**Hand-over after the visit to a rehabilitation rental firm**

They rent equipment to clinics and to patients at home. They want a powered hand exoskeleton for people relearning to open and close the right hand after a stroke, with a forearm rest for the table. Sets travel by courier, come back after some weeks, are wiped down and go out again. Stiff hands will block a digit every day.

**Needs**
- 150 sets a year, at a build cost of about €3,500.
- Thumb and each finger move independently, for whole-hand grasp and pinch. The palm stays free to hold things.
- Knuckles and thumb bend at least 45°, middle finger joints at least 55°, in 3 s or less.
- Each digit moves against 0.5 kg at its pad.
- Knuckle to middle joint: index 42 to 46 mm, middle 48 to 52, ring 45 to 49, little 42 to 44. Digits up to 21 mm thick. Palm width adjusts by at least 6 mm.
- Worn part under 0.8 kg, whole set under 2 kg.
- Footprint of the rest at most 400 × 170 mm.
- The patient trains with the hand on the rest, or lifts it off and moves it 400 mm sideways and 250 mm forward. The other hand must free it with less than 10 N. People will lean on the resting hand with 50 N.
- Movement starts from the patient's own muscle signals, through disposable electrodes with 3.9 mm studs.
- A stop that the other hand can hit.
- 12 V medical adapter; the set draws at most 16 W. IEC 60601-1 applies.
- Everything that touches skin can be exchanged with hand tools.

**Who makes it:** our own machining, sheet-metal and assembly shop. Suppliers cover castings, mouldings, printed parts, springs, textiles and foam, heat treatment, plating and circuit boards.

---

**What a stiff hand asks**

1. *Load cases.* Normal work is 0.5 kg, or 4.9 N, at a pad. The hard case is a digit that is blocked while its drive still pushes, because stiff hands do this daily. The third case is 50 N on the resting hand.

2. *All drives on the back of the hand.* The palm must stay free. Cords in a glove would also leave it open, but a cord only pulls, so five digits would need ten. One rigid push-pull drive per digit does both directions and gives pinch as well as grasp.

**Hinges where there is no room for hinges**

3. *Arc guides.* The finger units stand about 25 mm apart at the knuckles. A 21 mm finger leaves 4 mm for two side hinges, their screws and some play, which is too little. So each joint gets a guide above the finger, with arc slots centred in the wearer's own joint. At the knuckle the slots have radii of 35 and 27.4 mm, at the middle joint 32.5 and 24.7 mm. Their closed ends are the hard stops, 0.7° past the travel.

4. *One drive for two joints.* Eight finger actuators, each 15 mm wide, would need 120 mm across the hand. One actuator bends the knuckle, and a coupling link from the fixed guide bends the middle joint. A link straight to the front follower would pull it back and straighten the finger as the knuckle bends. A bell crank with arms of 23.6 and 10.5 mm reverses this, so 55° at the knuckle gives 65° at the middle joint.

**Force at the ball**

5. *Bought actuators.* A screw actuator with motor, gearing and potentiometer costs less at 750 a year than developing our own. It is rated 17 N, with a 22 N peak, and runs at 19 mm/s under light load. Its ball sits 44.9 mm from the knuckle and needs 39.8 mm of travel. A 30 mm stroke would stop the knuckle near 42°, so we order 40 mm.
   - Fingers: the worst is a middle finger set to 53 mm, held straight, where the lever at the knuckle is 30.4 mm and the middle joint turns 1.24 times as fast. 4.9 × (71.5 + 1.24 × 18.5) / 30.4 = 15.2 N, before friction and the digit's own weight.
   - Thumb: 4.9 × 60 / 30.4 = 9.7 N at a tip 60 mm out. Its motor gives 22 N at 0.25 A and is held to 0.15 A, which leaves 13.2 N.
   - At 22 N a straight knuckle gets 22 × 30.4 = 0.67 N m.

6. *Rollers for the blocked digit.* If the thumb were blocked at its cuff, 8.5 mm from the joint, with the full 22 N, the cuff would carry 22 × 44.9 / 8.5 = 116 N. I estimate 201 N on one roller, still to be tested. The thumb's current limit brings the cuff down to 70 N, but the rollers are chosen for the full force, in case the limit fails. Needle cam followers with 4.5 mm rings allow 229 N, so six carry each first follower. The front followers see an estimated 74 N and run on 2 × 6 mm ball bearings, good for 99 N.

7. *7075 aluminium for guides and followers.* The ribs beside the knuckle slots are only 3.0 to 3.9 mm wide, and the worn part is limited to 0.8 kg. Steel would weigh nearly three times as much. Hard anodising protects the tracks. The crank turns on brass journals; the drag link's two pivots run steel on steel.

**From one patient to the next**

8. *Finger length.* The second stage slides along a slotted rail and two screws clamp it. The coupling link is a turnbuckle that follows by ±3 mm. Each finger has its own rail, whose slot ends within its turnbuckle's reach.

9. *Palm and thumb.* Slots in the side bracket give 4 mm. Four hand wheels move the inner shell's walls 2.2 mm each. The thumb unit has two mounting places.

10. *Skin parts.* Straps thread out. Each finger pad is glued to a holder that unscrews. Shell and liner come off as one set once the palm strap is open and the two studs and two jack screws are out. The forearm cushion is held by hook-and-loop tape and peels off the rest; glued in, it could not be exchanged.

**Taking the hand off the table**

11. *Studs and latch.* Two studs, 58 mm apart, drop into a dock plate, where a sprung slide catches their heads. The spring gives 3.7 N shut and 6.1 N pushed. Fixed hooks need no push, but a weak arm would have to slide sideways out of them.

12. *Bracket.* 50 N acting 30 mm to one side gives 1.5 N m. The narrowest section is 13 × 3 mm, so 1,500 / (13 × 3² / 6) = 77 MPa. 5052 yields near 190 MPa.

13. *Controller off the hand.* Its box, 138 × 88 × 53 mm, stands beside the rest, which keeps mass off the wrist and holds the rest to 343 × 144 mm. The stop button is on top, where a blow presses the box against the table. It breaks the motor supply.

14. *Cables.* Each actuator's five-core lead plugs into a small board under the platform. Three tails with 4, 7 and 6 pins run on to the socket, so none fits another's header. One cable of about 1.1 m goes to the box, its spare length lying in a bight. The electrode amplifiers have an isolated supply.

**Making, at 150 sets**

No piece earns an injection mould or a die-casting die.
- Guides, followers, cheeks, caps, socket housing and dock: milled aluminium.
- Platform, bracket, base plate and strap anchor: laser-cut 5052, the first two also bent. Platform windows that cross the bends are milled afterwards.
- Crank plates, drag links and latch: laser-cut 304, with holes finished in a jig; the latch is also bent.
- Sleeves, eyes, spacers, trunnions, ball studs: turned brass. Crank and drag pins: turned 420, hardened and ground. Stub axles: turned 420, hardened and ground. Hinge pins and docking studs: turned 303. Clamp wheels: turned and milled acetal.
- Strap holders: sawn 6063 profile, milled.
- Actuator bases, lead bush and control box: printed PA12, which needs no tool.
- Forearm rest: thermoformed ABS over a single tool, with at least 7° of draft.
- Inner shell, liner, pads and straps: cut from sheet, the shell bent. Cushion: sawn foam.
- Bought: actuators, bearings, connectors, stop switch, buckle, hook-and-loop tape, screws.

**Assembly and service**

1. Slide each first follower into its guide, then screw the rollers in through the slots.
2. Build front follower with its holder, drag link, crank and turnbuckle on the bench. Screw the turnbuckle's pin between the guide's tips, put the first holder into its fork, close the two cheeks, then add pads and straps.
3. Fit bracket, hand board, wired socket and digit units to the platform.
4. Pin each actuator to its base, plug it in, lower its ball into the seat and screw on the cap.
5. Button the wheels into the shell, line it and hang it on studs and jack screws.
6. Build dock, rest and control box, and press the taped cushion into the rest. Latch the brace in and calibrate the strokes.

For service, an actuator leaves after its cap screw, base screw and plug.

**Check**

- Independent digits: met. Free palm: met but for a 15 mm strap across it.
- Bending: met, 55° and 65°. Time: met under light load, 39.8 / 19 = 2.1 s. Against 0.5 kg it isn't shown: the full 55° in 3 s asks for 39.8 / 3 = 13.3 mm/s on average, the required 45° for 32 / 3 = 10.7 mm/s, and at 17 N the drive makes only 1.4 mm in 0.25 s, or 5.6 mm/s. The time must be worked out over the whole stroke; if it is too long, the fingers need a stronger drive.
- 0.5 kg at the pads: 15.2 N of 17 N at worst in a finger, 9.7 N of 13.2 N in the thumb. The 1.8 N and 3.5 N left for friction and the digit's own weight are to be tested.
- Finger lengths: met, 41 to 47, 47 to 53, 44 to 50 and 41 to 44 mm. Digits: met, straps still lap 20 mm at 24 mm thick. Palm: met, 8.4 mm.
- Worn mass: missed, the parts add up to 0.88 kg, which is 0.08 kg too much. A plastic plug and socket like those on the control box would save about 45 g. The rest, and the weight of the finger covers, must come out of the milled followers, which weigh 127 g together.
- Mass of the set: 1.7 kg without cables and adapter, to be weighed with them.
- Footprint: met, 343 × 144 mm.
- Reach off the rest: met, the cable allows 500 and 300 mm. Release: 6.1 N from the spring; the 3.9 N left for friction is to be tested.
- 50 N lean: 77 MPa in the bracket is safe. The grip of its two slotted screws and the 2.6 mm ABS trough are to be tested.
- Electrodes: the clips fit the studs; starting on muscle signals is to be tested. Stop: met.
- Power: 11.4 W for four motors held at 0.2 A and the thumb's at 0.15 A. The fingers' starting boost lifts this to 13.8 W and leaves 2.2 W for the controls, to be measured.
- IEC 60601-1: missed as long as the open finger linkages can nip; the rest is to be tested.
- Skin parts: met, the forearm cushion peels off and the others come off with hand tools.
- Wiping down: missed, as the open linkages need a brush and the straps are fabric. The finger covers must keep dirt out too, and the straps must be wipeable or changed for each patient.
- Courier: not shown; the model has no transport case, which must be designed and drop-tested with the set inside.
- Cost: not costed; the parts list and our shop hours must be priced against the €3,500. Bought actuators, sheet work and the absence of moulds serve it.

*Weak spots.* I estimate about 200 MPa in the thumb's guide if it is blocked at the full 22 N. That is far below yield (503 MPa), but above the roughly 160 MPa that 7075 bears for 500 million cycles. A thumb blocked at every stroke could then crack its guide in time. So the thumb is held to 13.2 N and gets no starting boost, which brings its guide to about 120 MPa. The fingers keep their boost, which puts an estimated 148 N on a roller and so about 200 × 148 / 201 = 147 MPa in their guides. Hard anodising lowers the 160 MPa. By how much must be found before release, and the ribs widened or the boost cut to suit; the guide's life is still to be tested. The first cuffs sit close to the webs of the hand, which makes their forces high. A blocked thumb's cuff carries up to 70 N, and that of a finger set to 41 mm, 12 mm from the knuckle, up to 22 × 44.9 / 12 = 82 N during the boost. On a numb digit this can bruise, which stays open: the clinics must be asked what force a cuff may apply, and the current limits or the cuffs' places changed to keep to it. A stopped screw would also keep pressing, so the controller runs a drive back for 0.2 s as soon as it finds it blocked. After a stop or a power cut no drive can run back, so opening the straps must then free the hand, to be tested. The linkages are open and need brushing out between rentals. They can also nip the other hand or a child's finger, so before release each finger's crank and links need a printed cover. A plain hood won't do: the crank swings back through the place that the guide's tip fills when the finger is straight, so the hood would have to stand open there and would nip in its turn. A cover that follows the guide and clears the crank's whole swing has to be worked out, and the worn part must first lose weight to carry it. The model has neither the covers nor the lighter parts yet.

design.py (build123d, millimetres) builds the pieces and their assembly, and ends with product, the parts list, where each made piece names the folder of its shop programs. Its other words: bodies: what moves as one, the first standing still; joins: how the copies of a body hold; joints: a tree, each at 0 in the pose drawn; stops: copies that meet at the end of a range; loops: pins that close a linkage; springs: their two ends; cables: drawn only; order: each copy with the way it comes from, and how far; show: about six seconds of the product at work; along: threaded on before the wire is fixed; beside: lies by the product; in_place: wound, tied or threaded where it sits; yearly: how many are made in a year; spec: the ratings, loads, sizes and flows of such a product; aside: pushed off its place meanwhile; drives: what moves each axis; tools: tool points with their payload. Part 1 of 3:

FILE: design.py
import functools
import math

from build123d import *


# Digit frame: origin in the wearer's joint, x to the fingertip, y up from the back of the hand, z across.
MCP_RANGE, PIP_RANGE = 55, 65
PHALANX = (44, 50, 47, 41)  # knuckle to middle joint: index, middle, ring, little
TRACK_PLAY, OVERRUN = 0.06, 0.7  # the arc slots are so much wider than their rollers; their ends are the hard stops, so many degrees past the range
MCP_TRACKS = ((35, (142, 125)), (27.4, (133,)))
PIP_TRACKS = ((32.5, (131, 118)), (24.7, (122,)))
GUIDE_RIMS, CHEEK_RIM = (40.8, 21.2), 19.9  # radii of the knuckle guide's outer and inner edge, and of the second guide's inner edge
GUIDE_CHEEK, CHEEK, GUIDE_GAP, FOLLOWER_W, FRONT_W = 2.5, 2.2, 9.6, 9.2, 8.8
GUIDE_W = GUIDE_GAP + 2 * GUIDE_CHEEK
# Knuckle rollers: needle cam followers CFS 2, good for 229 N. A digit that is blocked at its first cuff against 22 N puts 148 N on one in a finger, and 201 N in the thumb
ROLLER_D, ROLLER_W, ROLLER_STUD, ROLLER_THREAD = 4.5, 2.5, (2, 4), 2  # the stud's diameter and length; its end is threaded M2
ROLLER_FLANGE, ROLLER_PLATE, ROLLER_HEAD, ROLLER_KEY = 3.8, 0.7, 0.8, 0.9  # side plate and head: their diameter and heights, and the hexagon socket
ROLLER_SEAT_D, ROLLER_SEAT_Z = 4.4, GUIDE_GAP / 2 - ROLLER_PLATE  # a spot face brings the ring in line with the cheek
BEARING_BORE, BEARING_D, BEARING_W = 2, 6, 2.3  # front rollers: 692, static rating 99 N; 74 N in a finger that is held at its outer pad against 22 N
AXLE_D, AXLE_HOLE, AXLE_PILOT, AXLE_MOUTH = 1.99, 2, 0.7, 1.65  # shoulder screws: the ground shank passes the bearing into the reamed mouth of a tapped hole
AXLE_SCREW, AXLE_THREAD, AXLE_GRIP = 1.6, 2.1, 3.4  # thread M1.6, its length, and how far the tip goes in
AXLE_HEAD, AXLE_HEAD_H, AXLE_KEY, BOSS_H = 3, 1.1, (1.3, 0.8), 0.15  # the head, with its hexagon socket, clamps the inner ring against a boss of its own size
DRAG_PIN_D, DRAG_PIN_HOLE = 2.49, 2.47  # ground, and pressed into a hole that is reamed through both prongs
JOURNAL, HUB_D, PRESS, PLAY = 3, 3.5, 0.015, 0.04  # reamed H7 holes; shafts are this much over (s6, ground) or under
BALL, BALL_D, NECK_D, NECK_SLOT = (-32.5, 31), 5, 2.4, 3
HEAD_TILT, HEAD_R, CAP_END, CAP_STEP, CAP_H, CAP_SCREW_X, CAP_HOLE = 32, 4.2, 9, 7, 3.5, 5.5, 8.5  # the follower's head, from the ball's centre along the cap's seat
TIP, FRONT_TIP = (13.5, 43.5), (21, 34.5)  # spacers at the tips of the two guides
CRANK_HUB, CRANK_TOP = (-20.5, 34.5), (-0.5, 47)  # from the middle joint
CRANK_END, DRAG_PIN = (-31, 35.5), (-1, 17.5)  # hidden arm of the bell crank and its drag link
PLATE, CRANK_GAP, PIN_D, PIN_L = 1.5, 3.8, 2, 8
DRAG_SLIT, DRAG_SHIM = 2, (3, 6, 1)  # a DIN 988 shim on each side keeps the drag link in line with its slit
EYE_D, EYE_W, EYE_NECK, RELIEF, SLEEVE_D, SLEEVE_TAPPED, SPACER_D = 5.6, 3.6, 4, 1.3, 3.5, 6, 4.2
LINK_SPACER_BORE, LINK_SPACER_L = 3.1, (GUIDE_GAP - EYE_W) / 2 - 0.1  # the link's eye runs between its trunnion's shoulder and a spacer of the same length, which slips over the journal
SPACER_GROOVE = (0.5, 0.25)  # width and depth of the groove round the middle of each tip spacer
TAKE_UP, EYE_GRIP, LINK_NUT = 1.5, 4, (2, 4, 1.6)  # the coupling link is a turnbuckle: each eye screws TAKE_UP in or out
SLEEVE_ENDS = (EYE_NECK + RELIEF + TAKE_UP + LINK_NUT[2], EYE_NECK + TAKE_UP)  # from the right-hand and from the left-hand eye
SEAT_Y, RAIL_H = 15, 5.5  # underside and height of the finger-length rail
LUG_Y = SEAT_Y + RAIL_H / 2
RAIL_SCREWS, RAIL_SLOT_W = (-38, -29), 2.2  # the second stage slides along a slot in the rail, and two screws clamp its cheeks on it
SHORTEST = 41  # here the two guides all but meet; a smaller hand takes the next size of brace
PHALANX_RANGES = [(max(l - 2 * TAKE_UP, SHORTEST), l + 2 * TAKE_UP) for l in PHALANX]  # 41 to 47, 47 to 53, 44 to 50, 41 to 44: each rail's slot ends within its turnbuckle's reach
RAIL_START = SHORTEST + RAIL_SCREWS[0] - RAIL_H / 2
FORK, LUG_ROOM, LUG_END = 2.3, 3.8, 3.5  # the fork opens LUG_ROOM behind the lug's hole and ends LUG_END ahead of it
FIN_W, LUG_W, LUG_L, LUG_TOE = 3, 2.22, 5, 7.5  # the extruded fin is milled on both flanks to a lug that has 0.04 of play in the fork once both are anodised; its screw draws the prongs onto it
FRONT_LUG_X, THUMB_LUG_X = 18.5, 8.5
HOLDER_L, HOLDER_W, HOLDER_LOW, HOLDER_RAKE, SADDLE_R, SADDLE_Y = 23, 16, 8, 22, 12, 10
HOLDER_FOOT = HOLDER_L / 2 - SEAT_Y * math.tan(math.radians(HOLDER_RAKE))
TUNNEL_Y, TUNNEL_L, TUNNEL_H = 12.4, 14.4, 2.6
STRAP_W, STRAP_T, PAD_T, PAD_L = 12, 1, 3, 26
LOOP_W, LOOP_R, STRAP_LEG = 18, 7, 15  # as drawn round a digit of 18; the ends lap 20 or more on digits up to 24
DIGIT_TAIL, INDEX_TAIL = 4, 22
EDGE, DROOP = (-35, 19.9), 4  # the platform's front edge in the digit frame, and its slope there
FOOT_T, FOOT_L, FOOT_SCREWS = 5, 17.5, (-6, -13.5)  # the guide's foot under the platform
WEB_X = -31  # the web that joins the guide's cheeks ends here, and at the platform's face

# L12 actuator, along its axis from the rear hinge
HINGE_BACK, HINGE_H = 89, 19  # rear hinge behind the platform's edge, and above its face
CASE_X, CASE_Y, CASE_W = (5.5, 44), (-10.5, 7.5), 15
TUBE, TUBE_END, NOSE_END, ROD_D, ROD_L, STUD_REACH, STUD_THREAD = 12, 80.5, 83, 9, 55, 8, 7
BASE_W, BASE_TAIL, BASE_FLOOR, BASE_SCREW_X, BASE_PEG_X, BASE_FORK, HINGE_D, HINGE_L = 13.5, -26, 3, -14, -4, 8.4, 4, 11.5
COVER_SCREWS = [(x, y, CASE_W / 2) for x in (CASE_X[0] + 2.5, CASE_X[1] - 11) for y in (CASE_Y[0] + 2.5, CASE_Y[1] - 2.5)]
TUBE_SCREW, SCREW_SINK, CASE_SEAM_X, SEAM = (TUBE_END - 4, 0, TUBE / 2), 0.9, 10.5, 0.3
MOTOR_OHMS, POT_OHMS = 48, 11000

# Platform, in the flat: u to the fingers, v to the thumb. A bend is (v at u = 0, heading, angle, inner radius).
SHEET, PITCH, FAN, ARCH, ARCH_R, WINDOW_DEEP = 3, 16, 5, 6, 36, 9.5
STRIPS = [(k * PITCH, k * FAN) for k in (1, 0, -1, -2)]
REACH = (90.5, 91, 89.5, 85)  # front edge along each finger's strip
THUMB_EDGE, THUMB_HEADING = (46.5, 114), 30
THUMB_SHIFT = (2, 7)
TO_THUMB = [(PITCH / 2, FAN / 2, ARCH, ARCH_R), (1.5 * PITCH, 1.5 * FAN, 15, 4), (37, 11.5, 66, 4)]
TO_LITTLE = [(-PITCH / 2, -FAN / 2, ARCH, ARCH_R), (-1.5 * PITCH, -1.5 * FAN, ARCH, ARCH_R)]
THUMB_WHEELS = ((19, 84), (-7, 69))
STRAP_SLOT, PALM_W = (63.9, 71), 15
SOCKET_AT, SOCKET_HEADING, SOCKET_H = (46, 39.5), 5, 14
HOUSING_W, HOUSING_R, HOUSING_L, HOUSING_TAB, TAB_T = 24.4, 12, 38, 14, 1.8
HOUSING_SCREWS, WIRE_X, WIRE_D = (-8, 33), 21.5, 11
BUSH_D, BUSH_T, BUSH_BORE = 14, 1, 9  # guards the leads from the platform's edge, and passes their plugs one by one
SOCKET_D, SOCKET_FLAT, SOCKET_SCREW_X = 18, 8.25, 6  # push-pull receptacle of size 3B; it slides in ready wired, and a set screw bears on its flat
SOCKET_BORES = ((SOCKET_D + 0.1, 12), (13, 17), (11, 21))  # diameter and depth: the shell, then room for the solder cups and the bend of the cores
LEAD_ROOM = (3, 11.5)  # centres and width of the pocket from the bores down to the bush
HAND_BOARD_U, HAND_BOARD_V, HAND_BOARD_SCREWS, TONGUE_W = (19.5, 34.5), (-31.5, 21), (4.5, 47.5), 7  # junction board in the window under the actuators
LEAD_PLUGS, LOOM_PLUGS = (6.5, -2.5, -14, -26, 15.5), (15, 5.5, -5)  # v of each actuator's plug, and of the socket's three
LEAD_WAYS, LOOM_WAYS = 5, (4, 7, 6)  # each of the socket's tails has a pin count of its own, so that it fits one header only
HEADER_L, HEADER_H, HEADER_IN, PLUG_OUT = 4.25, 2.9, 1, 2  # JST SH, side entry
BRACKET_X, BRACKET_SCREWS, BRACKET_SCREW_V, BRACKET_BEND = (13, 47), (22, 38), -13.5, (-38, 0, 70, 5)
BRACKET_HOLE, BRACKET_HOLE_V = 10.5, -25.5
STUD_U, STUD_V, STUD_SPAN = -2.5, -54, 58
STUD_COLLAR, STUD_NECK, STUD_HEAD = (11, 1.5), (5, 5.4), (9, 2.5)  # diameter, length
STUD_SHANK, STUD_LEAD = 14, 1.3  # the jack screws are as long; a tip stays 0.6 inside a wheel that is turned right out onto its nut
SHELL_T, LINER_T, SHELL_DROP, WALL_DROP, WHEEL_D, WHEEL_H, FLUTES = 2, 2, 9, 14, 18, 6.2, 12
WHEEL_NECK, WHEEL_HEAD = (7, 2.4), (10, 1)  # diameter, length: each wheel is buttoned into the shell and carries its wall from its nut to 2.2 inward, with 4 of thread still engaged
WALL_PAD, EDGE_PAD_AT = (90, 18.5), (23, -2.75)  # a pad on each wall of the liner covers its two wheels
KEYHOLE_L, KEYHOLE_TURNS = 7.5, (0, 180, -90, -150)  # no two point the same way, so the shell cannot slip off
ANCHOR_T, ANCHOR_SLOT, ANCHOR_TURN = 2.5, (17, -17.8), -24
PALM_RUNS = ((25, -11.5, 97, 5), (32, -36.5, 48, 6), (30, 55, -62, 6), (66.55, 0, 90, 1), (3.6, 0, 90, 1), (1.2, 0, 90, 1), (2.55, 0, -90, 1), 30)  # over the thumb's web, across the palm, round the anchor's bar and back onto its own hooks
BUCKLE_L, WEB_PAD = 14, (15, 24)

# Forearm rest
REST_X, REST_Y, REST_CORNER, REST_TOP, REST_WALL, REST_DRAFT = (-215, 128), (-32, 112), 57, 78, 2.6, 7
FEET_H, FLOOR_T, RIM_GAP, DOCK_T = 3, 1.5, 0.2, 11.5  # the trimmed rim stays clear of the base plate
LEDGE, LEDGE_Z, LEDGE_END = 4, 28, -34  # the wall steps in above a ledge that runs round the elbow end
CUSHION_X, CUSHION_W, CUSHION_CORNER = (-176, -28), 56, 12
CUSHION_H, CUSHION_SLOPE = 20, 4  # a wedge, so high in its middle with its tape: 9 above the rim at the elbow, and 25 high at the wrist, where the underside of a docked forearm lies at about 21
CUSHION_TAPE = (120, 50, 2.5)  # hook-and-loop tape under the cushion: length, width, and thickness with its halves closed
REST_Z = FEET_H + FLOOR_T
POSTS, POST_W, POST_T, POST_H, POST_SCREWS = ((-3, 34), (65, 34)), 15, 9, 19.5, (-4, 4)
POST_RECESS, POST_DISC, POST_WITNESS = ((1.2, 13), 9.5, 5), ((1.5, 0), 10), (-4, 5)  # on each block's face: finger recess, round seat, witness hole
BAR_X, BAR_STEP, BAR_H, BAR_SCREWS = (19, 52), 39, (9.5, 8.5), (24, 34)  # the low, stepped bar between the blocks
DOCK_SCREWS, DOCK_BEVEL, DOCK_WALL, DOCK_TONGUE = ((0, -13), (STUD_SPAN, -13)), 1, 9, (20, 15)
# Dock latch: a sprung slide in a slit of the dock plate catches both stud heads as they are pressed in; a push on its tab frees them
LATCH_T, LATCH_SLIT, LATCH_Y, LATCH_TRAVEL, LATCH_HOLE, LATCH_MOUTH = 2, 2.1, (-6, 11), 2.3, 10, 11.8
LATCH_CLEAR = 0.35  # the slit's floor lies so far above the shoulders of the stud heads
LATCH_Z, SLIT_FLOOR = DOCK_T - STUD_COLLAR[1] - STUD_NECK[1] + LATCH_CLEAR + LATCH_SLIT / 2, LATCH_Y[0] - LATCH_TRAVEL
LATCH_PINS, LATCH_PIN, LATCH_PIN_HOLE, SPRING_HOLE = ((15, 2), (43, 2)), (3, 10), 2.98, 4.3
LATCH_TAB_W, LATCH_TAB_END, LATCH_BEND = 11, 52, (30, 0, -90, 2)
SPRING_D, SPRING_WIRE, SPRING_COILS, SPRING_FREE, SPRING_L = 4, 0.5, 12, 15, 11.5  # 3.7 N shut, 6.1 N pushed
HEAD_BORE, COLLAR_BORE, COLLAR_DEEP, DOCK_MOUTH = STUD_HEAD[0] + 0.1, STUD_COLLAR[0] + 0.1, STUD_COLLAR[1] + 0.2, 11.7  # each socket guides head and collar
BLOCK_X, BLOCK_IN = (-140, 55), 12  # glue blocks that take the base screws

# Control box, which stands on the table behind the rest
CONTROL = Pos(-55, 172, FEET_H)
BOX_SIZE, BOX_H, BOX_WALL, BOX_CORNER, BOX_POST = (138, 88), 53, 2, 7, 7
BOARD_SIZE, BOARD_HOLES, BOARD_T, BOARD_Z = (130, 80), (120, 70), 1.6, 5
PORTS = {"hand": (-1, -18, 17), "flexor": (-1, 2.5, 12), "extensor": (-1, 21, 12), "supply": (1, 20, 12)}  # end wall, y and thread of each socket
PORT_Z, STOP_AT, STOP_THREAD = 36, (25, 0), 16  # the stop button is pressed down against the table
# Hand cable and electrode leads lie side by side in a bight behind the box (x, y, heading), so that the undocked hand can move 500 mm sideways and 300 mm forward
BIGHT, BIGHT_PITCH = [(-255, 235, 90), (-200, 290, 0), (-35, 290, 0), (-10, 265, -90), (-35, 240, 180), (-200, 240, 180), (-232, 208, -90)], 8

M2_WASHER, M3_WASHER = (2.2, 5, 0.3), (3.2, 7, 0.5)  # ISO 7089: bore, diameter, thickness
CLINCH_HOLE = 5.4  # for a self-clinching nut M4

LOW, HIGH = (Align.CENTER, Align.CENTER, Align.MIN), (Align.CENTER, Align.CENTER, Align.MAX)
SIDES = (Rot(X=180), Location())  # of a digit: toward the thumb, toward the little finger


def polar(r, angle):
    return r * math.cos(math.radians(angle)), r * math.sin(math.radians(angle))


def point(place, *xyz):
    return (place * Pos(*xyz)).position


def way(place, *xyz):
    return point(place, *xyz) - place.position


def outline(*corners):
    """A face inside corners (x, y) or (x, y, radius)."""
    with BuildSketch() as sketch:
        with BuildLine():
            FilletPolyline([c[:2] for c in corners], radius=[c[2] if len(c) > 2 else 0 for c in corners], close=True)
        make_face()
    return sketch.sketch


def turned(*profile):
    """A round piece about z from its (radius, z) corners."""
    with BuildPart() as part:
        with BuildSketch(Plane.XZ):
            Polygon(*profile, align=None)
        revolve(axis=Axis.Z)
    return part.part


# Sheet work: the flat lies under z = 0, and a positive angle folds it down.
def k_factor(r, t):
    return 0.38 if r <= t else 0.43 if r <= 3 * t else 0.5


def allowance(angle, r, t):
    return math.radians(abs(angle)) * (r + k_factor(r, t) * t)


def facets(bends, t, side=1):
    """Where the flat lies before the first bend and after each one."""
    places = [Location()]
    for v, heading, angle, r in bends:
        line, half, axis = Pos(0, v) * Rot(Z=heading), side * allowance(angle, r, t) / 2, -t - r if angle > 0 else r
        places.append(places[-1] * line * Pos(0, -half, axis) * Rot(X=-side * angle) * Pos(0, -half, -axis) * line.inverse())
    return places


def bent_strip(strip, t, angle, r, side):
    """The part of the flat inside one bend, wrapped round it."""
    half, axis, sections = side * allowance(angle, r, t) / 2, -t - r if angle > 0 else r, []
    for step in range(7):
        y = half * (step / 3 - 1)
        ends = [p.X for p in (strip if step in (0, 6) else strip & Edge.make_line((-400, y), (400, y))).vertices() if abs(p.Y - y) < 1e-4]
        frame = Wire.make_polygon([(min(ends), 0, 0.3), (max(ends), 0, 0.3), (max(ends), 0, -t - 0.3), (min(ends), 0, -t - 0.3)])
        sections.append(Pos(0, -half, axis) * Rot(X=-side * angle * step / 6) * Pos(0, 0, -axis) * frame)
    along = Plane((-400, -half, axis), x_dir=(0, -side, 0), z_dir=(1, 0, 0))
    return Solid.make_loft(sections) & (Solid.make_cylinder(r + t, 800, along) - Solid.make_cylinder(r, 800, along))


def folded(flat, t, plus, minus=()):
    """The flat, folded along its bends toward +v and toward -v."""
    def beyond(faces, line, y, sign):
        return [f for face in faces if (kept := face & (line * Pos(0, y + sign * 500) * Face.make_rect(1000, 1000))) for f in kept.faces()]

    middle, solids = flat.faces(), []
    for side, bends in ((1, plus), (-1, minus)):
        places, rest = facets(bends, t, side), middle
        for n, (v, heading, angle, r) in enumerate(bends):
            line, half = Pos(0, v) * Rot(Z=heading), side * allowance(angle, r, t) / 2
            before, after = beyond(rest, line, -half, -side), beyond(rest, line, -half, side)
            if n:
                solids += [places[n] * Solid.extrude(f, (0, 0, -t)) for f in before]
            else:
                middle = before
            solids += [places[n] * line * bent_strip(line.inverse() * f, t, angle, r, side) for f in beyond(after, line, half, -side)]
            rest = beyond(after, line, half, side)
        solids += [places[-1] * Solid.extrude(f, (0, 0, -t)) for f in rest if bends]
    solids += [Solid.extrude(f, (0, 0, -t)) for f in middle]
    return solids[0].fuse(*solids[1:], tol=1e-4).clean()


def bends_through(base, planes, t, side):
    """The bends that lay a sheet's face on each (plane, inner radius) in turn."""
    bends = []
    for plane, r in planes:
        local = (base * facets(bends, t, side)[-1]).inverse() * plane
        n = way(local, 0, 0, 1)
        angle, heading = math.degrees(math.acos(n.Z)), math.atan(-n.X / n.Y)
        setback = (r + t) * math.tan(math.radians(angle / 2)) - allowance(angle, r, t) / 2
        bends.append((n.dot(local.position) / n.Y - side * setback / math.cos(heading), math.degrees(heading), angle, r))
    return bends


def strip_bends(t, *runs):
    """Bends and length of a strap from (straight, heading, angle, radius) runs and a last straight."""
    v, bends = 0, []
    for straight, heading, angle, r in runs[:-1]:
        zone = allowance(angle, r, t) / math.cos(math.radians(heading))
        bends.append((v + straight + zone / 2, heading, angle, r))
        v += straight + zone
    return bends, v + runs[-1]


# Places on the platform
BRACE = Pos(-1.5, 7, 136.5) * Rot(Z=-5) * Rot(Y=-14.5) * Rot(X=97.5)
THUMB_SIDE, LITTLE_SIDE = facets(TO_THUMB, SHEET), facets(TO_LITTLE, SHEET, -1)
STRIP = [f * Pos(0, v) * Rot(Z=h) for f, (v, h) in zip((THUMB_SIDE[1], *LITTLE_SIDE), STRIPS)]
FLANGE = THUMB_SIDE[3]
MOUNT = [s * Pos(u, 0) for s, u in zip(STRIP, REACH)] + [FLANGE * Pos(*THUMB_EDGE) * Rot(Z=THUMB_HEADING)]
HOUSING = THUMB_SIDE[2] * Pos(*SOCKET_AT) * Rot(Z=SOCKET_HEADING)
STUD_FACE = STRIP[3] * Pos(0, 0, -SHEET) * facets([BRACKET_BEND], SHEET, -1)[1] * Pos(STUD_U, STUD_V)
JACKS = [STUD_FACE, STUD_FACE * Pos(STUD_SPAN, 0), *(FLANGE * Pos(*p) for p in THUMB_WHEELS)]
ON_PLATFORM = Pos(*EDGE) * Rot(Z=DROOP)
HEAD = Pos(*BALL) * Rot(Z=-HEAD_TILT)
HINGE = point(ON_PLATFORM, -HINGE_BACK, HINGE_H)
ACTUATOR = Pos(HINGE) * Rot(Z=math.degrees(math.atan2(BALL[1] - HINGE.Y, BALL[0] - HINGE.X)))
CLOSED = (Vector(BALL) - HINGE).length
STROKE = (point(Rot(Z=-MCP_RANGE), *BALL) - HINGE).length - CLOSED
LINK_L = [math.dist(TIP, (l + CRANK_TOP[0], CRANK_TOP[1])) for l in PHALANX]
DOCK = BRACE * STUD_FACE * Pos(0, 0, DOCK_T) * Rot(X=180)  # on the floor of the rest's trough, z up


def spot(place, x, y):
    return tuple(point(place, x, y))[:2]


def arch(r, start, end):
    """The corner whose fillet is an arc about the joint."""
    return *polar(r / math.cos(math.radians(end - start) / 2), (start + end) / 2), r


def axles(tracks):
    return [polar(r, angle) for r, angles in tracks for angle in angles]


def track(r, angles, travel, roller):
    """An arc slot for its rollers over the whole travel."""
    with BuildSketch() as sketch:
        with BuildLine(mode=Mode.PRIVATE):
            arc = CenterArc((0, 0), r, angles[-1] - travel - OVERRUN, angles[0] - angles[-1] + travel + 2 * OVERRUN)
        SlotArc(arc, roller + TRACK_PLAY)
    return sketch.sketch


def foot_holes():
    return [ON_PLATFORM * Pos(x, -SHEET) * Rot(X=-90) for x in FOOT_SCREWS]


def guide_side():
    def foot(x, y):
        return spot(ON_PLATFORM, x, -SHEET - y)

    outer, inner = GUIDE_RIMS
    return outline((*foot(-FOOT_L, 0), 0.5), (*foot(-FOOT_L, FOOT_T), 1), (*foot(17.6, FOOT_T), 2), arch(inner, 133, 86), (9.8, 20.9, 3),
                   (17.7, 31, 4), (16.7, 48.4, 2.9), arch(outer, 110, 142), (-34, 23, 6), (*foot(1.2, 0), 1.6))


def make_proximal_guide():
    with BuildPart() as guide:
        extrude(guide_side(), amount=GUIDE_W / 2, both=True)
        for r, angles in MCP_TRACKS:
            extrude(track(r, angles, MCP_RANGE, ROLLER_D), amount=GUIDE_W, both=True, mode=Mode.SUBTRACT)
        with Locations(Pos(WEB_X + 35, 35), ON_PLATFORM * Pos(0, 35)):
            Box(70, 70, GUIDE_GAP, mode=Mode.SUBTRACT)
        with Locations(TIP):
            Hole(1.05)
        with Locations(foot_holes()):
            Hole(1.25, FOOT_T + 0.5)
    return guide.part


def follower_side(end):
    """The first follower's side: ball seat, arc and a rail that ends at x = end."""
    top = SEAT_Y + RAIL_H
    nose = [(end, SEAT_Y, 2.5), (end, top, 2.5), (11.5, top, 2)] if end > 15 else [(end, SEAT_Y, 1), (end, top, 3)]
    head = [(*spot(HEAD, x, y), r) for x, y, r in ((CAP_END, CAP_STEP, 1), (CAP_END, 0, 0), (-HEAD_R, 0, 0), (-HEAD_R, -HEAD_R, 3.8), (3, -HEAD_R, 3), (8.2, -8.4, 3))]
    return outline(*head, (-19.5, 14, 1), (-15.5, 14, 1), (-9.5, 21, 12), (-1.5, 21, 3), (RAIL_START, SEAT_Y, 1), *nose, (6, 28.5, 12), (-7, 35, 18))


def follower(end, fork_from):
    with BuildPart() as part:
        extrude(follower_side(end), amount=FOLLOWER_W / 2, both=True)  # the round head is no wider than its neck, as it passes between the guide's cheeks
        with Locations([Pos(*at) * side * Pos(0, 0, FOLLOWER_W / 2) for at in axles(MCP_TRACKS) for side in SIDES]):
            CounterBoreHole(ROLLER_STUD[0] / 2, ROLLER_SEAT_D / 2, FOLLOWER_W / 2 - ROLLER_SEAT_Z)  # for the CFS 2 studs: reamed 2 H7 at each mouth, tapped M2 between
        with Locations((fork_from + 15, 20)):
            Box(30, 30, FORK, mode=Mode.SUBTRACT)  # takes the strap holder's lug
        with Locations(HEAD):
            Sphere(BALL_D / 2, rotation=(0, 0, 90), mode=Mode.SUBTRACT)
        with BuildSketch(HEAD * Rot(X=90)):
            with Locations((-5, 0)):
                SlotCenterToCenter(10, NECK_SLOT)
        extrude(amount=HEAD_R + 0.3, mode=Mode.SUBTRACT)  # the stud's neck swings down through here
        with Locations(HEAD * Pos(CAP_SCREW_X, 0) * Rot(X=-90)):
            Hole(1.25, CAP_HOLE)
    return part.part


def rail(finger):
    """Where a finger's rail ends, and where its fork begins."""
    short, long = PHALANX_RANGES[finger]
    return long + RAIL_SCREWS[1] + RAIL_H / 2, short + RAIL_SCREWS[1] - LUG_ROOM


def rail_slot(finger):
    start, end = (length + x for length, x in zip(PHALANX_RANGES[finger], RAIL_SCREWS))
    with BuildSketch() as slot:
        with Locations(((start + end) / 2, LUG_Y)):
            SlotCenterToCenter(end - start, RAIL_SLOT_W)
    return slot.sketch


def proximal_follower(finger):
    with BuildPart() as part:
        add(follower(*rail(finger)))
        extrude(rail_slot(finger), amount=FOLLOWER_W, both=True, mode=Mode.SUBTRACT)
    return part.part


def make_index_proximal_follower():
    return proximal_follower(0)


def make_middle_proximal_follower():
    return proximal_follower(1)


def make_ring_proximal_follower():
    return proximal_follower(2)


def make_little_proximal_follower():
    return proximal_follower(3)


def lug_screw_room(width):
    """Countersunk and clear in one prong, tapped M2 in the other."""
    return turned((0, -width / 2), (2.25, -width / 2), (1.05, 1.2 - width / 2), (1.05, 0), (1, 0), (1, width / 2), (0, width / 2))


def make_thumb_follower():
    with BuildPart() as part:
        add(follower(THUMB_LUG_X + LUG_END, THUMB_LUG_X - LUG_ROOM))
        add(Pos(THUMB_LUG_X, LUG_Y) * lug_screw_room(FOLLOWER_W), mode=Mode.SUBTRACT)
    return part.part


def cap_side():
    return outline((-HEAD_R, 0), (CAP_END - 0.05, 0), (CAP_END - 0.05, CAP_H, 0.5), (-HEAD_R, CAP_H, 3.3))


def make_ball_cap():
    """Origin in the ball's centre."""
    with BuildPart() as cap:
        extrude(cap_side(), amount=FOLLOWER_W / 2, both=True)
        Sphere(BALL_D / 2, rotation=(0, 0, -90), mode=Mode.SUBTRACT)
        with Locations(Pos(CAP_SCREW_X, CAP_H) * Rot(X=-90)):
            CounterSinkHole(1.35, 2.8, counter_sink_angle=90)
    return cap.part


def cheek_side():
    low, tail = SEAT_Y + 0.1, RAIL_SCREWS[0] - 2.8
    return outline((tail, low, 2), (-13.4, low, 3), arch(CHEEK_RIM, 122, 60), (14.6, 14.5, 4.5), (26, 24, 4), (23.6, 37.5, 3),
                   (-22.9, 37.5, 2.6), (-22.9, 31.2, 6), (-30, 20.5, 2), (tail, 20.5, 2))


def cheek(hole):
    with BuildPart() as part:
        extrude(cheek_side(), amount=CHEEK / 2, both=True)
        for r, angles in PIP_TRACKS:
            extrude(track(r, angles, PIP_RANGE, BEARING_D), amount=CHEEK, both=True, mode=Mode.SUBTRACT)
        with Locations(CRANK_HUB, FRONT_TIP):
            Hole(1.05)
        with Locations([(x, LUG_Y) for x in RAIL_SCREWS]):
            Hole(hole / 2)
    return part.part


def make_upper_cheek():
    return cheek(2.1)


def make_lower_cheek():
    return cheek(2)  # tapped M2


DRAG_SLOT = Pos(*DRAG_PIN) * Rot(Z=-31) * Pos(0, 3.6)  # floor of the slit that the drag link swings in


def front_side():
    end = FRONT_LUG_X + LUG_END
    return outline((-26.8, 22.3, 2.2), (-16.2, 21.3, 3.2), (-14.2, 17.6, 2.4), (-5, 22.5, 3.2), (-3.8, SEAT_Y, 1.5), (end, SEAT_Y, 1), (end, 21, 3), (10.5, 35, 22), (-14.3, 35, 26))


def make_front_follower():
    with BuildPart() as part:
        extrude(front_side(), amount=FRONT_W / 2, both=True)
        with Locations(axles(PIP_TRACKS)):
            Cylinder(AXLE_HEAD / 2, FRONT_W + 2 * BOSS_H)
            Hole(AXLE_SCREW / 2)
        with Locations([Pos(*at) * side * Pos(0, 0, FRONT_W / 2 + BOSS_H) for at in axles(PIP_TRACKS) for side in SIDES]):
            Hole(AXLE_HOLE / 2, AXLE_MOUTH)
        with Locations(DRAG_PIN):
            Hole(DRAG_PIN_HOLE / 2)
        add(Pos(FRONT_LUG_X, LUG_Y) * lug_screw_room(FRONT_W), mode=Mode.SUBTRACT)
        with Locations(DRAG_SLOT * Pos(0, -15)):
            Box(80, 30, DRAG_SLIT, mode=Mode.SUBTRACT)
        with Locations(Pos(FRONT_LUG_X - LUG_ROOM + 40, 25)):
            Box(80, 30, FORK, mode=Mode.SUBTRACT)
    return part.part


def crank_flat():
    return outline((-33.6, 33.2, 2.4), (-19, 31, 5), (-11, 39.5, 20), (3, 45.5, 2.4), (1, 50.5, 2.4), (-13, 44.5, 20), (-21.5, 38, 5), (-33.6, 38.2, 2.4))


def make_crank_plate():
    with BuildPart() as plate:
        extrude(crank_flat(), amount=-PLATE)
        with Locations(CRANK_HUB):
            Hole(HUB_D / 2)
        with Locations(CRANK_TOP, CRANK_END):
            Hole(PIN_D / 2)
    return plate.part


DRAG_L = math.dist(CRANK_END, DRAG_PIN)


def drag_flat():
    with BuildSketch() as flat:
        Circle(2.8)
        Rectangle(DRAG_L, 3.4, align=(Align.MIN, Align.CENTER))
        with Locations((DRAG_L, 0)):
            Circle(2.5)
        fillet(flat.vertices().filter_by(lambda p: abs(p.Y) > 1), 3)
    return flat.sketch


def make_drag_link():
    with BuildPart() as link:
        extrude(drag_flat(), amount=-PLATE)
        Hole(JOURNAL / 2)
        with Locations((DRAG_L, 0)):
            Hole((DRAG_PIN_D + PLAY) / 2)
    return link.part


def pin_profile(body, length, end, end_l):
    """A shouldered pin, centred on z = 0, with a lead-in at each end."""
    half = [(body / 2, length / 2 - 0.15), (body / 2 - 0.1, length / 2), (end / 2, length / 2), (end / 2, length / 2 + end_l - 0.3), (end / 2 - 0.15, length / 2 + end_l), (0, length / 2 + end_l)]
    return [(r, -z) for r, z in half[::-1]] + half


def trunnion_profile(bore, spigot, length):
    r = (bore - PLAY) / 2
    return [(1, -length), (SPACER_D / 2, -length), (SPACER_D / 2, -spigot), (r, -spigot), (r, -0.3), (r - 0.15, 0), (1, 0)]


def tube_profile(d, bore, length):
    return [(bore / 2, 0), (d / 2 - 0.2, 0), (d / 2, 0.3), (d / 2, length - 0.3), (d / 2 - 0.2, length), (bore / 2, length)]


def axle_profile(shank, thread):
    return [(0, AXLE_END), (thread / 2 - 0.2, AXLE_END), (thread / 2, AXLE_END + 0.2), (thread / 2, AXLE_SHOULDER - 0.2), (shank / 2, AXLE_SHOULDER), (shank / 2, 0), (AXLE_HEAD / 2, 0),
            (AXLE_HEAD / 2, AXLE_HEAD_H - 0.4), (AXLE_HEAD / 2 - 0.4, AXLE_HEAD_H), (0, AXLE_HEAD_H)]


AXLE_END, AXLE_SHOULDER = -BEARING_W - AXLE_GRIP, -BEARING_W - AXLE_PILOT
CRANK_PIN = pin_profile(JOURNAL - PLAY, CRANK_GAP, PIN_D + PRESS, PLATE)
PLAIN_PIN = tube_profile(DRAG_PIN_D, 0, PIN_L)
LINK_TRUNNION = trunnion_profile(JOURNAL, GUIDE_GAP - LINK_SPACER_L, GUIDE_GAP)  # in one piece from cheek to cheek, shoulder toward the thumb, it ties the guide's tips
CRANK_TRUNNION = trunnion_profile(HUB_D, CRANK_GAP / 2 + PLATE + 0.1, FOLLOWER_W / 2)


def make_stub_axle():
    """Origin under the head."""
    with BuildPart() as axle:
        add(turned(*axle_profile(AXLE_D, AXLE_SCREW)))
        with BuildSketch(Plane.XY.offset(AXLE_HEAD_H)):
            RegularPolygon(AXLE_KEY[0] / 2, 6, major_radius=False)
        extrude(amount=-AXLE_KEY[1], mode=Mode.SUBTRACT)
    return axle.part


def make_crank_pin():
    return turned(*CRANK_PIN)


def make_drag_pin():
    return turned(*PLAIN_PIN)


def make_link_trunnion():
    return turned(*LINK_TRUNNION)


def make_link_spacer():
    return washer(LINK_SPACER_BORE, SPACER_D, LINK_SPACER_L)


def make_crank_trunnion():
    return turned(*CRANK_TRUNNION)


def make_tip_spacer():
    width, depth = SPACER_GROOVE
    with BuildPart() as spacer:
        add(turned(*tube_profile(SPACER_D, 2, FOLLOWER_W)))
        add(Pos(0, 0, (FOLLOWER_W - width) / 2) * washer(SPACER_D - 2 * depth, SPACER_D + 1, width), mode=Mode.SUBTRACT)
    return spacer.part


def make_thumb_spacer():
    return turned(*tube_profile(SPACER_D, 2, GUIDE_GAP))


def make_hinge_pin():
    return turned(*tube_profile(HINGE_D, 2.5, HINGE_L))


SLEEVE_L = [round(length - sum(SLEEVE_ENDS), 1) for length in LINK_L]


def link_sleeve(finger):
    """Tapped M2, right-hand from z = 0 and left-hand from the other end."""
    length, tapped = SLEEVE_L[finger], SLEEVE_TAPPED
    return turned(*tube_profile(SLEEVE_D, 2, length), (1, length - tapped), (0.8, length - tapped), (0.8, tapped), (1, tapped))


def make_index_sleeve():
    return link_sleeve(0)


def make_middle_sleeve():
    return link_sleeve(1)


def make_ring_sleeve():
    return link_sleeve(2)


def make_little_sleeve():
    return link_sleeve(3)


EYE_ENDS = [end + EYE_GRIP for end in SLEEVE_ENDS]


def link_eye(end):
    with BuildPart() as eye:
        Sphere(EYE_D / 2)
        add(turned((0, 0), (1.6, 0), (1.6, EYE_NECK), (0.75, EYE_NECK), (0.75, EYE_NECK + RELIEF), (1, EYE_NECK + RELIEF), (1, end - 0.3), (0.7, end), (0, end)))
        Box(EYE_W, 20, 30, mode=Mode.INTERSECT)
        with Locations(Rot(Y=90)):
            Hole(JOURNAL / 2)
    return eye.part


def make_link_eye():
    return link_eye(EYE_ENDS[0])


def make_left_hand_eye():
    return link_eye(EYE_ENDS[1])


def make_ball_stud():
    end = -STUD_REACH - STUD_THREAD
    with BuildPart() as stud:
        Sphere((BALL_D - 0.06) / 2)
        add(turned((0, 0), (0, end), (2, end), (2.5, end + 0.5), (2.5, -STUD_REACH - 1.5), (1.9, -STUD_REACH - 1.5), (1.9, -STUD_REACH), (3.5, -STUD_REACH), (3.5, -6.2), (2.2, -6.2), (NECK_D / 2, -5.2), (NECK_D / 2, 0)))
        Box(6, 20, 40, mode=Mode.INTERSECT)  # spanner flats
    return stud.part


def holder_section(fin):
    """The extrusion: a saddle for the finger with a fin on its back; x across, y up."""
    half = HOLDER_W / 2
    with BuildSketch() as section:
        add(outline((-half, HOLDER_LOW, 0.6), (half, HOLDER_LOW, 0.6), (half, SEAT_Y, 3.4), (-half, SEAT_Y, 3.4)))
        with Locations((0, SADDLE_Y - SADDLE_R)):
            Circle(SADDLE_R, mode=Mode.SUBTRACT)
        with Locations((0, LUG_Y)):
            Rectangle(fin, RAIL_H)
    return section.sketch


def holder_side():
    half, lug, top = HOLDER_L / 2, LUG_L / 2, SEAT_Y + RAIL_H
    return outline((-HOLDER_FOOT, 0), (HOLDER_FOOT, 0), (half, SEAT_Y), (LUG_TOE, SEAT_Y, 1.3), (lug, top, 2.4), (-lug, top, 2.4), (-lug, SEAT_Y, 1.3), (-half, SEAT_Y))


def make_strap_holder():
    with BuildPart() as holder:
        extrude(Plane.ZY * holder_section(LUG_W), amount=HOLDER_L / 2, both=True)
        extrude(holder_side(), amount=HOLDER_W, both=True, mode=Mode.INTERSECT)
        with BuildSketch():
            with Locations((0, TUNNEL_Y)):
                SlotOverall(TUNNEL_L, TUNNEL_H)  # the strap can shift along it
            with Locations((0, LUG_Y)):
                Circle(1.05)
        extrude(amount=HOLDER_W, both=True, mode=Mode.SUBTRACT)
    return holder.part


def strap_sheet(tail, pressed):
    """Hook-and-loop tape through the holder and round the digit; its ends lap across the palm side, and the tail is pressed down or stands off."""
    over, under, outer_r = (LOOP_W / 2 - 1.5, 0, 90, 1.5), LOOP_W - 2 * LOOP_R - STRAP_T - 0.1, LOOP_R + STRAP_T + 0.1
    short, short_l = strip_bends(STRAP_T, over, (STRAP_LEG, 0, 90, LOOP_R), (under, 0, 80, LOOP_R), 1)
    end = [(under, 0, 90, outer_r), tail] if pressed else [tail]
    long, long_l = strip_bends(STRAP_T, over, (STRAP_LEG, 0, 90, outer_r), *end)
    half, tip = STRAP_W / 2, min(tail - 0.5, 5)
    return outline((-half, -long_l, tip), (half, -long_l, tip), (half, short_l), (-half, short_l)), STRAP_T, short, [(-v, *rest) for v, *rest in long]


def make_digit_strap():
    return folded(*strap_sheet(DIGIT_TAIL, True))


def make_index_strap():
    return folded(*strap_sheet(INDEX_TAIL, False))


PAD_WRAP = 56


def pad_sheet():
    bends, length = strip_bends(PAD_T, (0, 0, PAD_WRAP, SADDLE_R - PAD_T), 2)
    return outline(*((x * PAD_L / 2, y, 1.5) for x, y in ((-1, -2), (1, -2), (1, length), (-1, length)))), PAD_T, bends, []


def make_finger_pad():
    return folded(*pad_sheet())


def make_actuator_base():
    """Origin on the platform under the hinge, z up."""
    top = HINGE_H + 4.5
    with BuildPart() as base:
        extrude(Plane.XZ * outline((BASE_TAIL, 0), (2.5, 0), (4.4, HINGE_H - 2, 5), (4.4, top, 2), (-5, top, 3), (-17, 7, 25), (BASE_TAIL, 4)), amount=BASE_W / 2, both=True)
        with BuildSketch():
            SlotOverall(-2 * BASE_TAIL - 0.2, BASE_W + 0.2)
        extrude(amount=top, mode=Mode.INTERSECT)
        with BuildSketch(Plane.XY.offset(BASE_FLOOR)):
            with Locations((BASE_SCREW_X - 2, 0)):
                SlotOverall(16.5, 10)
        extrude(amount=top, mode=Mode.SUBTRACT)  # scoop for the screw
        with Locations((0.4, 0, HINGE_H)):
            Box(10, BASE_FORK, 11, mode=Mode.SUBTRACT)
        with Locations(*(Pos(0, s * BASE_W / 2, HINGE_H) * Rot(X=-90 * s) for s in (1, -1))):
            CounterBoreHole((HINGE_D + 0.2) / 2, 2.7, (BASE_W - HINGE_L) / 2, depth=4)
        with Locations((BASE_SCREW_X, 0, BASE_FLOOR)):
            Hole(1.7)
        with Locations((BASE_PEG_X, 0, 0)):
            Cylinder(1.4, 2.5, align=HIGH)  # clocks the base
        chamfer(base.edges().group_by(Axis.Z)[0], 0.4)
    return base.part


def platform_sheet():
    thumb = Pos(*THUMB_EDGE) * Rot(Z=THUMB_HEADING)
    with BuildSketch() as flat:
        add(outline((-43, -44, 14), (77.5, -65.3, 11), (91, -23, 120), (91, 20, 120), (82.5, 51.5, 40), (*tuple(point(thumb, 0, 12))[:2], 6), (*tuple(point(thumb, -121, 12))[:2], 7), (-43, 37, 20)))
        add(outline((6, 47, 3), (62, 58.5, 3), (46, 86.5, 3), (31, 82, 4), (24, 75, 8), (13, 76, 4), (3, 66, 3)), mode=Mode.SUBTRACT)
        add(outline((-21, 41.5, 3), (1, 46, 3), (-1.5, 60.5, 3), (-12, 61, 6), (-18, 66, 3), (-27, 60, 3)), mode=Mode.SUBTRACT)
        with Locations(Pos(*STRAP_SLOT) * Rot(Z=THUMB_HEADING + 90)):
            SlotOverall(PALM_W + 4, 4, mode=Mode.SUBTRACT)
        with Locations(*(thumb * Pos(x, 4) for x in (-34, -54, -74))):
            SlotOverall(16, 5, mode=Mode.SUBTRACT)
    return flat.sketch, SHEET, TO_THUMB, TO_LITTLE


def platform_windows():
    """Two windows under the actuators and a slot across the wrist end; they cross the bends and are milled after bending."""
    return [outline((8, -38, 3), (45, -45, 3), (45, 27, 3), (18, 22, 2), (14, 33, 3), (2, 31, 2.6), (8, 21.5, 3)),
            outline((50, -45, 3), (61, -47, 3), (68, -14, 5), (68, 27, 3), (50, 27, 3)),
            outline((-38, -35.5, 3.4), (-31, -35.5, 3.4), (-31, 24.5, 3.4), (-38, 24.5, 3.4))]


def platform_holes():
    """(place on the outer face, diameter, tapped, countersink); all are drilled after bending."""
    mounts = [*MOUNT, MOUNT[4] * Pos(*THUMB_SHIFT)]
    return [*((m * Pos(x, 0), 2.7, False, 5.6) for m in mounts for x in FOOT_SCREWS),
            *((m * Pos(BASE_SCREW_X - HINGE_BACK, 0), 3, True, 0) for m in mounts),
            *((m * Pos(BASE_PEG_X - HINGE_BACK, 0), 3.1, False, 0) for m in mounts),
            *((STRIP[3] * Pos(x, BRACKET_SCREW_V), 3, True, 0) for x in BRACKET_SCREWS),
            *((j, CLINCH_HOLE, False, 0) for j in JACKS[2:]),
            *((Pos(u, 0), 2, True, 0) for u in HAND_BOARD_SCREWS),
            (HOUSING * Pos(HOUSING_SCREWS[0], 0), 3, True, 0), (HOUSING * Pos(HOUSING_SCREWS[1], 0), 3.4, False, 0), (HOUSING * Pos(WIRE_X, 0), WIRE_D, False, 0)]


def make_outer_platform():
    with BuildPart() as platform:
        add(folded(*platform_sheet()))
        for window in platform_windows():
            extrude(window, amount=WINDOW_DEEP, both=True, mode=Mode.SUBTRACT)
        for d, sink in sorted({(d, sink) for _, d, _, sink in platform_holes()}):
            with Locations([place for place, size, *_ in platform_holes() if size == d]):
                if sink:
                    CounterSinkHole(d / 2, sink / 2, depth=SHEET + 1, counter_sink_angle=90)
                else:
                    Hole(d / 2, SHEET + 1)
    return platform.part


def bracket_sheet():
    (a, b), rear, front = BRACKET_X, STUD_U - 9, STUD_U + STUD_SPAN + 9
    with BuildSketch() as flat:
        add(outline((b, -6, 3), (a, -6, 3), (a, STUD_V + 9, 2), (rear, STUD_V + 9, 8.9), (rear, STUD_V - 9, 8.9), (front, STUD_V - 9, 8.9), (front, STUD_V + 9, 8.9), (b - 2, STUD_V + 9, 1), (b - 2, STUD_V + 11.5, 1), (b, STUD_V + 12)))
        with Locations([(x, BRACKET_SCREW_V) for x in BRACKET_SCREWS]):
            SlotOverall(7.4, 3.4, rotation=90, mode=Mode.SUBTRACT)  # palm width adjustment
        with Locations((STUD_U, STUD_V)):
            Circle(CLINCH_HOLE / 2, mode=Mode.SUBTRACT)
        with Locations((STUD_U + STUD_SPAN, STUD_V)):
            Circle(2.1, mode=Mode.SUBTRACT)  # the front stud's nut sits in the strap anchor, so that the pair can be set to the dock
        with Locations((STUD_U + 24, STUD_V)):
            Circle(2.5, mode=Mode.SUBTRACT)
        with Locations((STUD_U + 42, STUD_V)):
            SlotOverall(6, 3, rotation=90, mode=Mode.SUBTRACT)
    return flat.sketch, SHEET, [], [BRACKET_BEND]


def make_side_bracket():
    with BuildPart() as bracket:
        add(folded(*bracket_sheet()))
        with Locations([(x, BRACKET_HOLE_V) for x in BRACKET_SCREWS]):
            Hole(BRACKET_HOLE / 2, SHEET + 1)
    return bracket.part


def lining_sheet(drop, t, inset):
    """The inner shell, or the liner inside it: arched under the platform, with a wall at each side and a tongue along the thumb."""
    base, roof, wall = Pos(0, 0, -SHELL_DROP - drop), Pos(0, 0, -SHELL_DROP - drop), Pos(0, 0, -WALL_DROP - drop)
    plus = bends_through(base, [(STRIP[0] * roof, 28 - drop), (FLANGE * wall, 8 - drop)], t, 1)
    minus = bends_through(base, [(STRIP[2] * roof, 28 - drop), (STRIP[3] * roof, 28 - drop), (STUD_FACE * wall, 12 - drop)], t, -1)
    thumb_wall, little_wall = (base * facets(plus, t)[-1]).inverse(), (base * facets(minus, t, -1)[-1]).inverse()

    def thumb(x, y, r):
        return *tuple(point(thumb_wall * MOUNT[4], x, y))[:2], r

    def little(x, y, r):
        return *tuple(point(little_wall * STUD_FACE, x, y))[:2], r

    i = inset
    with BuildSketch() as flat:
        add(outline(little(-24 + i, -13 + i, 8), little(70, -13 + i, 12), little(82, -5 + i, 12), little(102 - i, -5 + i, 3), (112 - i, -32, 40), (114 - i, 29 - i, 6), (70 - i, 25 - i, 4),
                    thumb(-5 - i, -26 + i, 5), thumb(17 - i, -15 + i, 6), thumb(17 - i, 10 - i, 6), thumb(-30, 10 - i, 20), thumb(-55, 0 - i, 20), thumb(-106 + i, 0 - i, 10), (-24 + i, 0, 20)))
        for wall, jack, turn in zip((little_wall, little_wall, thumb_wall, thumb_wall), JACKS, KEYHOLE_TURNS):
            seat, mouth = spot(wall * jack, 0, 0), spot(wall * jack, *polar(KEYHOLE_L, turn))
            with Locations(seat if drop else mouth):
                Circle(WHEEL_HEAD[0] / 2 + 0.3, mode=Mode.SUBTRACT)  # the wheel's head goes through a keyhole in the shell, and lies sunk in the liner
            if not drop:
                SlotCenterPoint((Vector(seat) + Vector(mouth)) / 2, seat, WHEEL_NECK[0] + 0.4, mode=Mode.SUBTRACT)
        with Locations([spot((base * facets(minus, t, -1)[2]).inverse() * STRIP[3], x, BRACKET_SCREW_V) for x in BRACKET_SCREWS]):
            Circle(2, mode=Mode.SUBTRACT)  # a key reaches the bracket's screws through here
        if not drop:
            with Locations([little(x, 0.5, 0)[:2] for x in (72, 84)]):
                Circle(2.5, mode=Mode.SUBTRACT)  # vents
    return flat.sketch, t, plus, minus


def shell_sheet():
    return lining_sheet(0, SHELL_T, 0)


def liner_sheet():
    return lining_sheet(SHELL_T, LINER_T, 0.5)


def make_inner_shell():
    return folded(*shell_sheet())


def make_liner():
    return folded(*liner_sheet())


FLUTE_R, FLUTE_AT, RIM_Z = 1.6, 9.6, 3.2

def wheel_profile():
    r, (neck, a), (head, b) = WHEEL_D / 2, WHEEL_NECK, WHEEL_HEAD
    return [(2, -a - b), (head / 2 - 0.4, -a - b), (head / 2, 0.4 - a - b), (head / 2, -a), (neck / 2, -a), (neck / 2, 0), (6.5, 0), (7.8, RIM_Z), (r, RIM_Z), (r, WHEEL_H), (2, WHEEL_H)]


def make_clamp_wheel():
    with BuildPart() as wheel:
        add(turned(*wheel_profile()))
        with PolarLocations(FLUTE_AT, FLUTES):
            Hole(FLUTE_R)
    return wheel.part


def make_docking_stud():
    (collar, a), (neck, b), (head, c), shank = STUD_COLLAR, STUD_NECK, STUD_HEAD, STUD_SHANK
    with BuildPart() as stud:
        add(turned((0, -shank), (1.5, -shank), (2, 0.5 - shank), (2, -RELIEF), (1.5, -RELIEF), (1.5, 0), (collar / 2, 0), (collar / 2, a), (neck / 2, a), (neck / 2, a + b), (head / 2, a + b),
                   (head / 2, a + b + c - STUD_LEAD), (head / 2 - STUD_LEAD, a + b + c), (0, a + b + c)))
        Box(10, 20, 60, mode=Mode.INTERSECT)  # spanner flats
    return stud.part


def housing_side():
    top = SOCKET_H + HOUSING_R
    return outline((0, 0), (HOUSING_L, 0), (HOUSING_L, SOCKET_H, 12.5), (10, top, 20), (0, top))


def housing_tab():
    return outline((-HOUSING_TAB, -9, 8.9), (1, -9), (1, 9), (-HOUSING_TAB, 9, 8.9))


def make_socket_housing():
    """x along the plug, y up from the platform."""
    with BuildPart() as housing:
        extrude(housing_side(), amount=HOUSING_W / 2, both=True)
        fillet(housing.edges().filter_by(lambda e: abs(e.center().Z) > 1 and e.center().X > 1 and e.center().Y > 1), HOUSING_R)
        extrude(Plane.XZ * housing_tab(), amount=TAB_T, dir=(0, 1, 0))
        with Locations(Pos(0, SOCKET_H) * Rot(Y=90)):
            for d, depth in SOCKET_BORES:
                Cylinder(d / 2, depth, align=LOW, mode=Mode.SUBTRACT)
            Cone(SOCKET_D / 2 + 0.5, SOCKET_D / 2, 0.5, align=LOW, mode=Mode.SUBTRACT)
        with Locations(Pos(SOCKET_SCREW_X, 0) * Rot(X=90)):
            Hole(1.5, SOCKET_H / 2)
        with BuildSketch(Plane.XZ):
            with Locations((WIRE_X - LEAD_ROOM[0] / 2, 0)):
                SlotCenterToCenter(*LEAD_ROOM)
        extrude(amount=-SOCKET_H - 1, mode=Mode.SUBTRACT)  # room for the leads
        with Locations(Pos(WIRE_X, 0) * Rot(X=90)):
            Hole(BUSH_D / 2 + 0.3, BUSH_T + 0.3)
        with Locations(Pos(HOUSING_SCREWS[0], 0) * Rot(X=90)):
            Hole(1.7, TAB_T)
        with Locations(Pos(HOUSING_SCREWS[1], 0) * Rot(X=90)):
            Hole(1.5, 6.5)
            Hole(1.25, 7.5)
    return housing.part


def make_lead_bush():
    r, bore, low = WIRE_D / 2 - 0.15, BUSH_BORE / 2, -SHEET - 0.4
    return turned((bore, BUSH_T - 0.5), (bore, low + 0.4), (bore + 0.3, low), (r, low), (r, 0), (BUSH_D / 2, 0), (BUSH_D / 2, BUSH_T), (bore + 0.5, BUSH_T))


def hand_board_flat():
    (u0, u1), (v0, v1), half = HAND_BOARD_U, HAND_BOARD_V, TONGUE_W / 2
    rear, front = HAND_BOARD_SCREWS[0] - half, HAND_BOARD_SCREWS[1] + half
    corners = [(u0, v0), (u1, v0), (u1, -half), (front, -half), (front, half), (u1, half), (u1, v1), (u0, v1), (u0, half), (rear, half), (rear, -half), (u0, -half)]
    return outline(*((u, v, 1) for u, v in corners))


def make_hand_board():  # shares the potentiometers' supply out to the five plugs
    with BuildPart() as board:
        extrude(hand_board_flat(), amount=BOARD_T, dir=(0, 0, 1))
        with Locations([(u, 0) for u in HAND_BOARD_SCREWS]):
            Hole(1.1)
    return board.part


def anchor_flat():
    with BuildSketch() as flat:
        add(outline((-7, 7, 6), (-7, -3, 6), (2.5, -17.5, 4), (26.5, -28, 4), (31, -18, 4), (3, 7, 6)))
        Circle(CLINCH_HOLE / 2, mode=Mode.SUBTRACT)
        with Locations(ANCHOR_SLOT):
            SlotOverall(PALM_W + 4, 4, rotation=ANCHOR_TURN, mode=Mode.SUBTRACT)
    return flat.sketch


def make_strap_anchor():
    with BuildPart() as anchor:
        extrude(anchor_flat(), amount=-ANCHOR_T)
    return anchor.part


def palm_sheet():
    across, length = strip_bends(STRAP_T, *PALM_RUNS)
    hook, tail = strip_bends(STRAP_T, (0, 0, 90, 1), (SHEET + 0.1, 0, 90, 1), (4.6, 0, 90, 1), (2, 0, -90, 1), BUCKLE_L + 2)  # round the bar of the flange's slot and back through the buckle
    half = PALM_W / 2
    return outline((-half, -tail), (half, -tail), (half, length), (-half, length)), STRAP_T, across, [(-v, *rest) for v, *rest in hook]


def make_palm_strap():
    return folded(*palm_sheet())


def web_pad_flat():
    return outline(*((x * WEB_PAD[0] / 2, y * WEB_PAD[1] / 2, 3) for x, y in ((-1, -1), (1, -1), (1, 1), (-1, 1))))


def make_web_pad():
    with BuildPart() as pad:
        extrude(web_pad_flat(), amount=-PAD_T)
    return pad.part


def wall_pad_flat():
    return outline(*((x * WALL_PAD[0] / 2, y * WALL_PAD[1] / 2, 7) for x, y in ((-1, -1), (1, -1), (1, 1), (-1, 1))))


def make_wall_pad():
    with BuildPart() as pad:
        extrude(wall_pad_flat(), amount=-PAD_T)
    return pad.part


def rim_height(x):
    """The rest's rim: level beside the hand, falling toward the elbow, where it dips under the arm, and at the nose."""
    return REST_TOP - max(-40 - x, 0) ** 2 / 900 - max(-140 - x, 0) ** 2 / 320 - max(x - 60, 0) ** 2 / 750


def trough_height(x, y, under=0.0):
    up = way(DOCK, 0, 0, 1)
    return (up.dot(DOCK.position) - under - up.X * x - up.Y * y) / up.Z


@functools.cache
def rest_plan(inset=0):
    (x0, x1), (y0, y1) = REST_X, REST_Y
    return outline(*((x, y, REST_CORNER - inset) for x, y in ((x0 + inset, y0 + inset), (x1 - inset, y0 + inset), (x1 - inset, y1 - inset), (x0 + inset, y1 - inset))))


@functools.cache
def rest_body(wall=0.0):
    """The rest as a solid, or the room inside it: lofted through rings that climb the wall, cross the rim and fall into the trough."""
    edge, stations, rings, columns = rest_plan().wire(), 72, 52, []
    for s in range(stations):
        foot, along = edge @ (s / stations), edge % (s / stations)
        inward = Vector(-along.Y, along.X) * math.copysign(1, Vector(-along.Y, along.X).dot(rest_plan().center() - foot))
        top, nose = rim_height(foot.X + 28 * max(inward.X, 0)), max(-inward.X, 0) ** 2
        floor = trough_height(*tuple(foot + inward * 36)[:2])
        crown = 12 + 7 * inward.X ** 2
        a = (top - REST_Z) * math.tan(math.radians(REST_DRAFT + 4 * nose + 9 * max(inward.X, 0) ** 2))
        b = a + crown + 3 - 2 * nose
        c = b + 3 + 0.2 * (top - floor)
        with BuildLine() as profile:
            FilletPolyline((0, REST_Z + RIM_GAP), (a, top), (b, top), (c, floor), (c + 7, floor), radius=[crown, 5.5, 4])
        ledge = LEDGE * (1 + math.tanh((LEDGE_END - foot.X) / 10)) / 2
        column, section = [], profile.wire()
        for k in range(rings):
            share = math.sin(math.pi / 2 * k / (rings - 1)) ** 1.5  # the rings close up at the foot and in the trough
            slope = section % share
            at = section @ share - slope * ((7 - wall * slope.X) / slope.Y * (1 - 5 * share) ** 2 if wall and share < 0.2 else 0)  # the room runs out below the rim
            dent = ledge * (1 + math.tanh((at.Y - LEDGE_Z) / 4)) / 2 * max(1 - at.X / b, 0)
            p = foot + inward * (at.X + dent + wall * slope.Y)
            z = at.Y - wall * slope.X
            blend = min(max((at.X - b) / (c - b), 0), 1)
            z += blend * (trough_height(p.X, p.Y, wall) - floor + wall)
            column.append(Vector(p.X, p.Y, z))
        columns.append(column)
    return Solid.make_loft([Wire([Edge.make_spline(list(ring), periodic=True, parameters=list(range(stations + 1)))]) for ring in zip(*columns)])


def block_screws():
    return [*((x + dx, -y) for x, y in POSTS for dx in POST_SCREWS), *((x, -POSTS[0][1]) for x in BAR_SCREWS)]


def rest_holes():
    return [(DOCK * Pos(*p), 3.8) for p in (*block_screws(), *DOCK_SCREWS)]


def make_forearm_rest():
    with BuildPart() as rest:
        add(rest_body())
        add(rest_body(REST_WALL), mode=Mode.SUBTRACT)
        add([place * Pos(0, 0, -5) * Solid.make_cylinder(d / 2, 7) for place, d in rest_holes()], mode=Mode.SUBTRACT)
    return rest.part
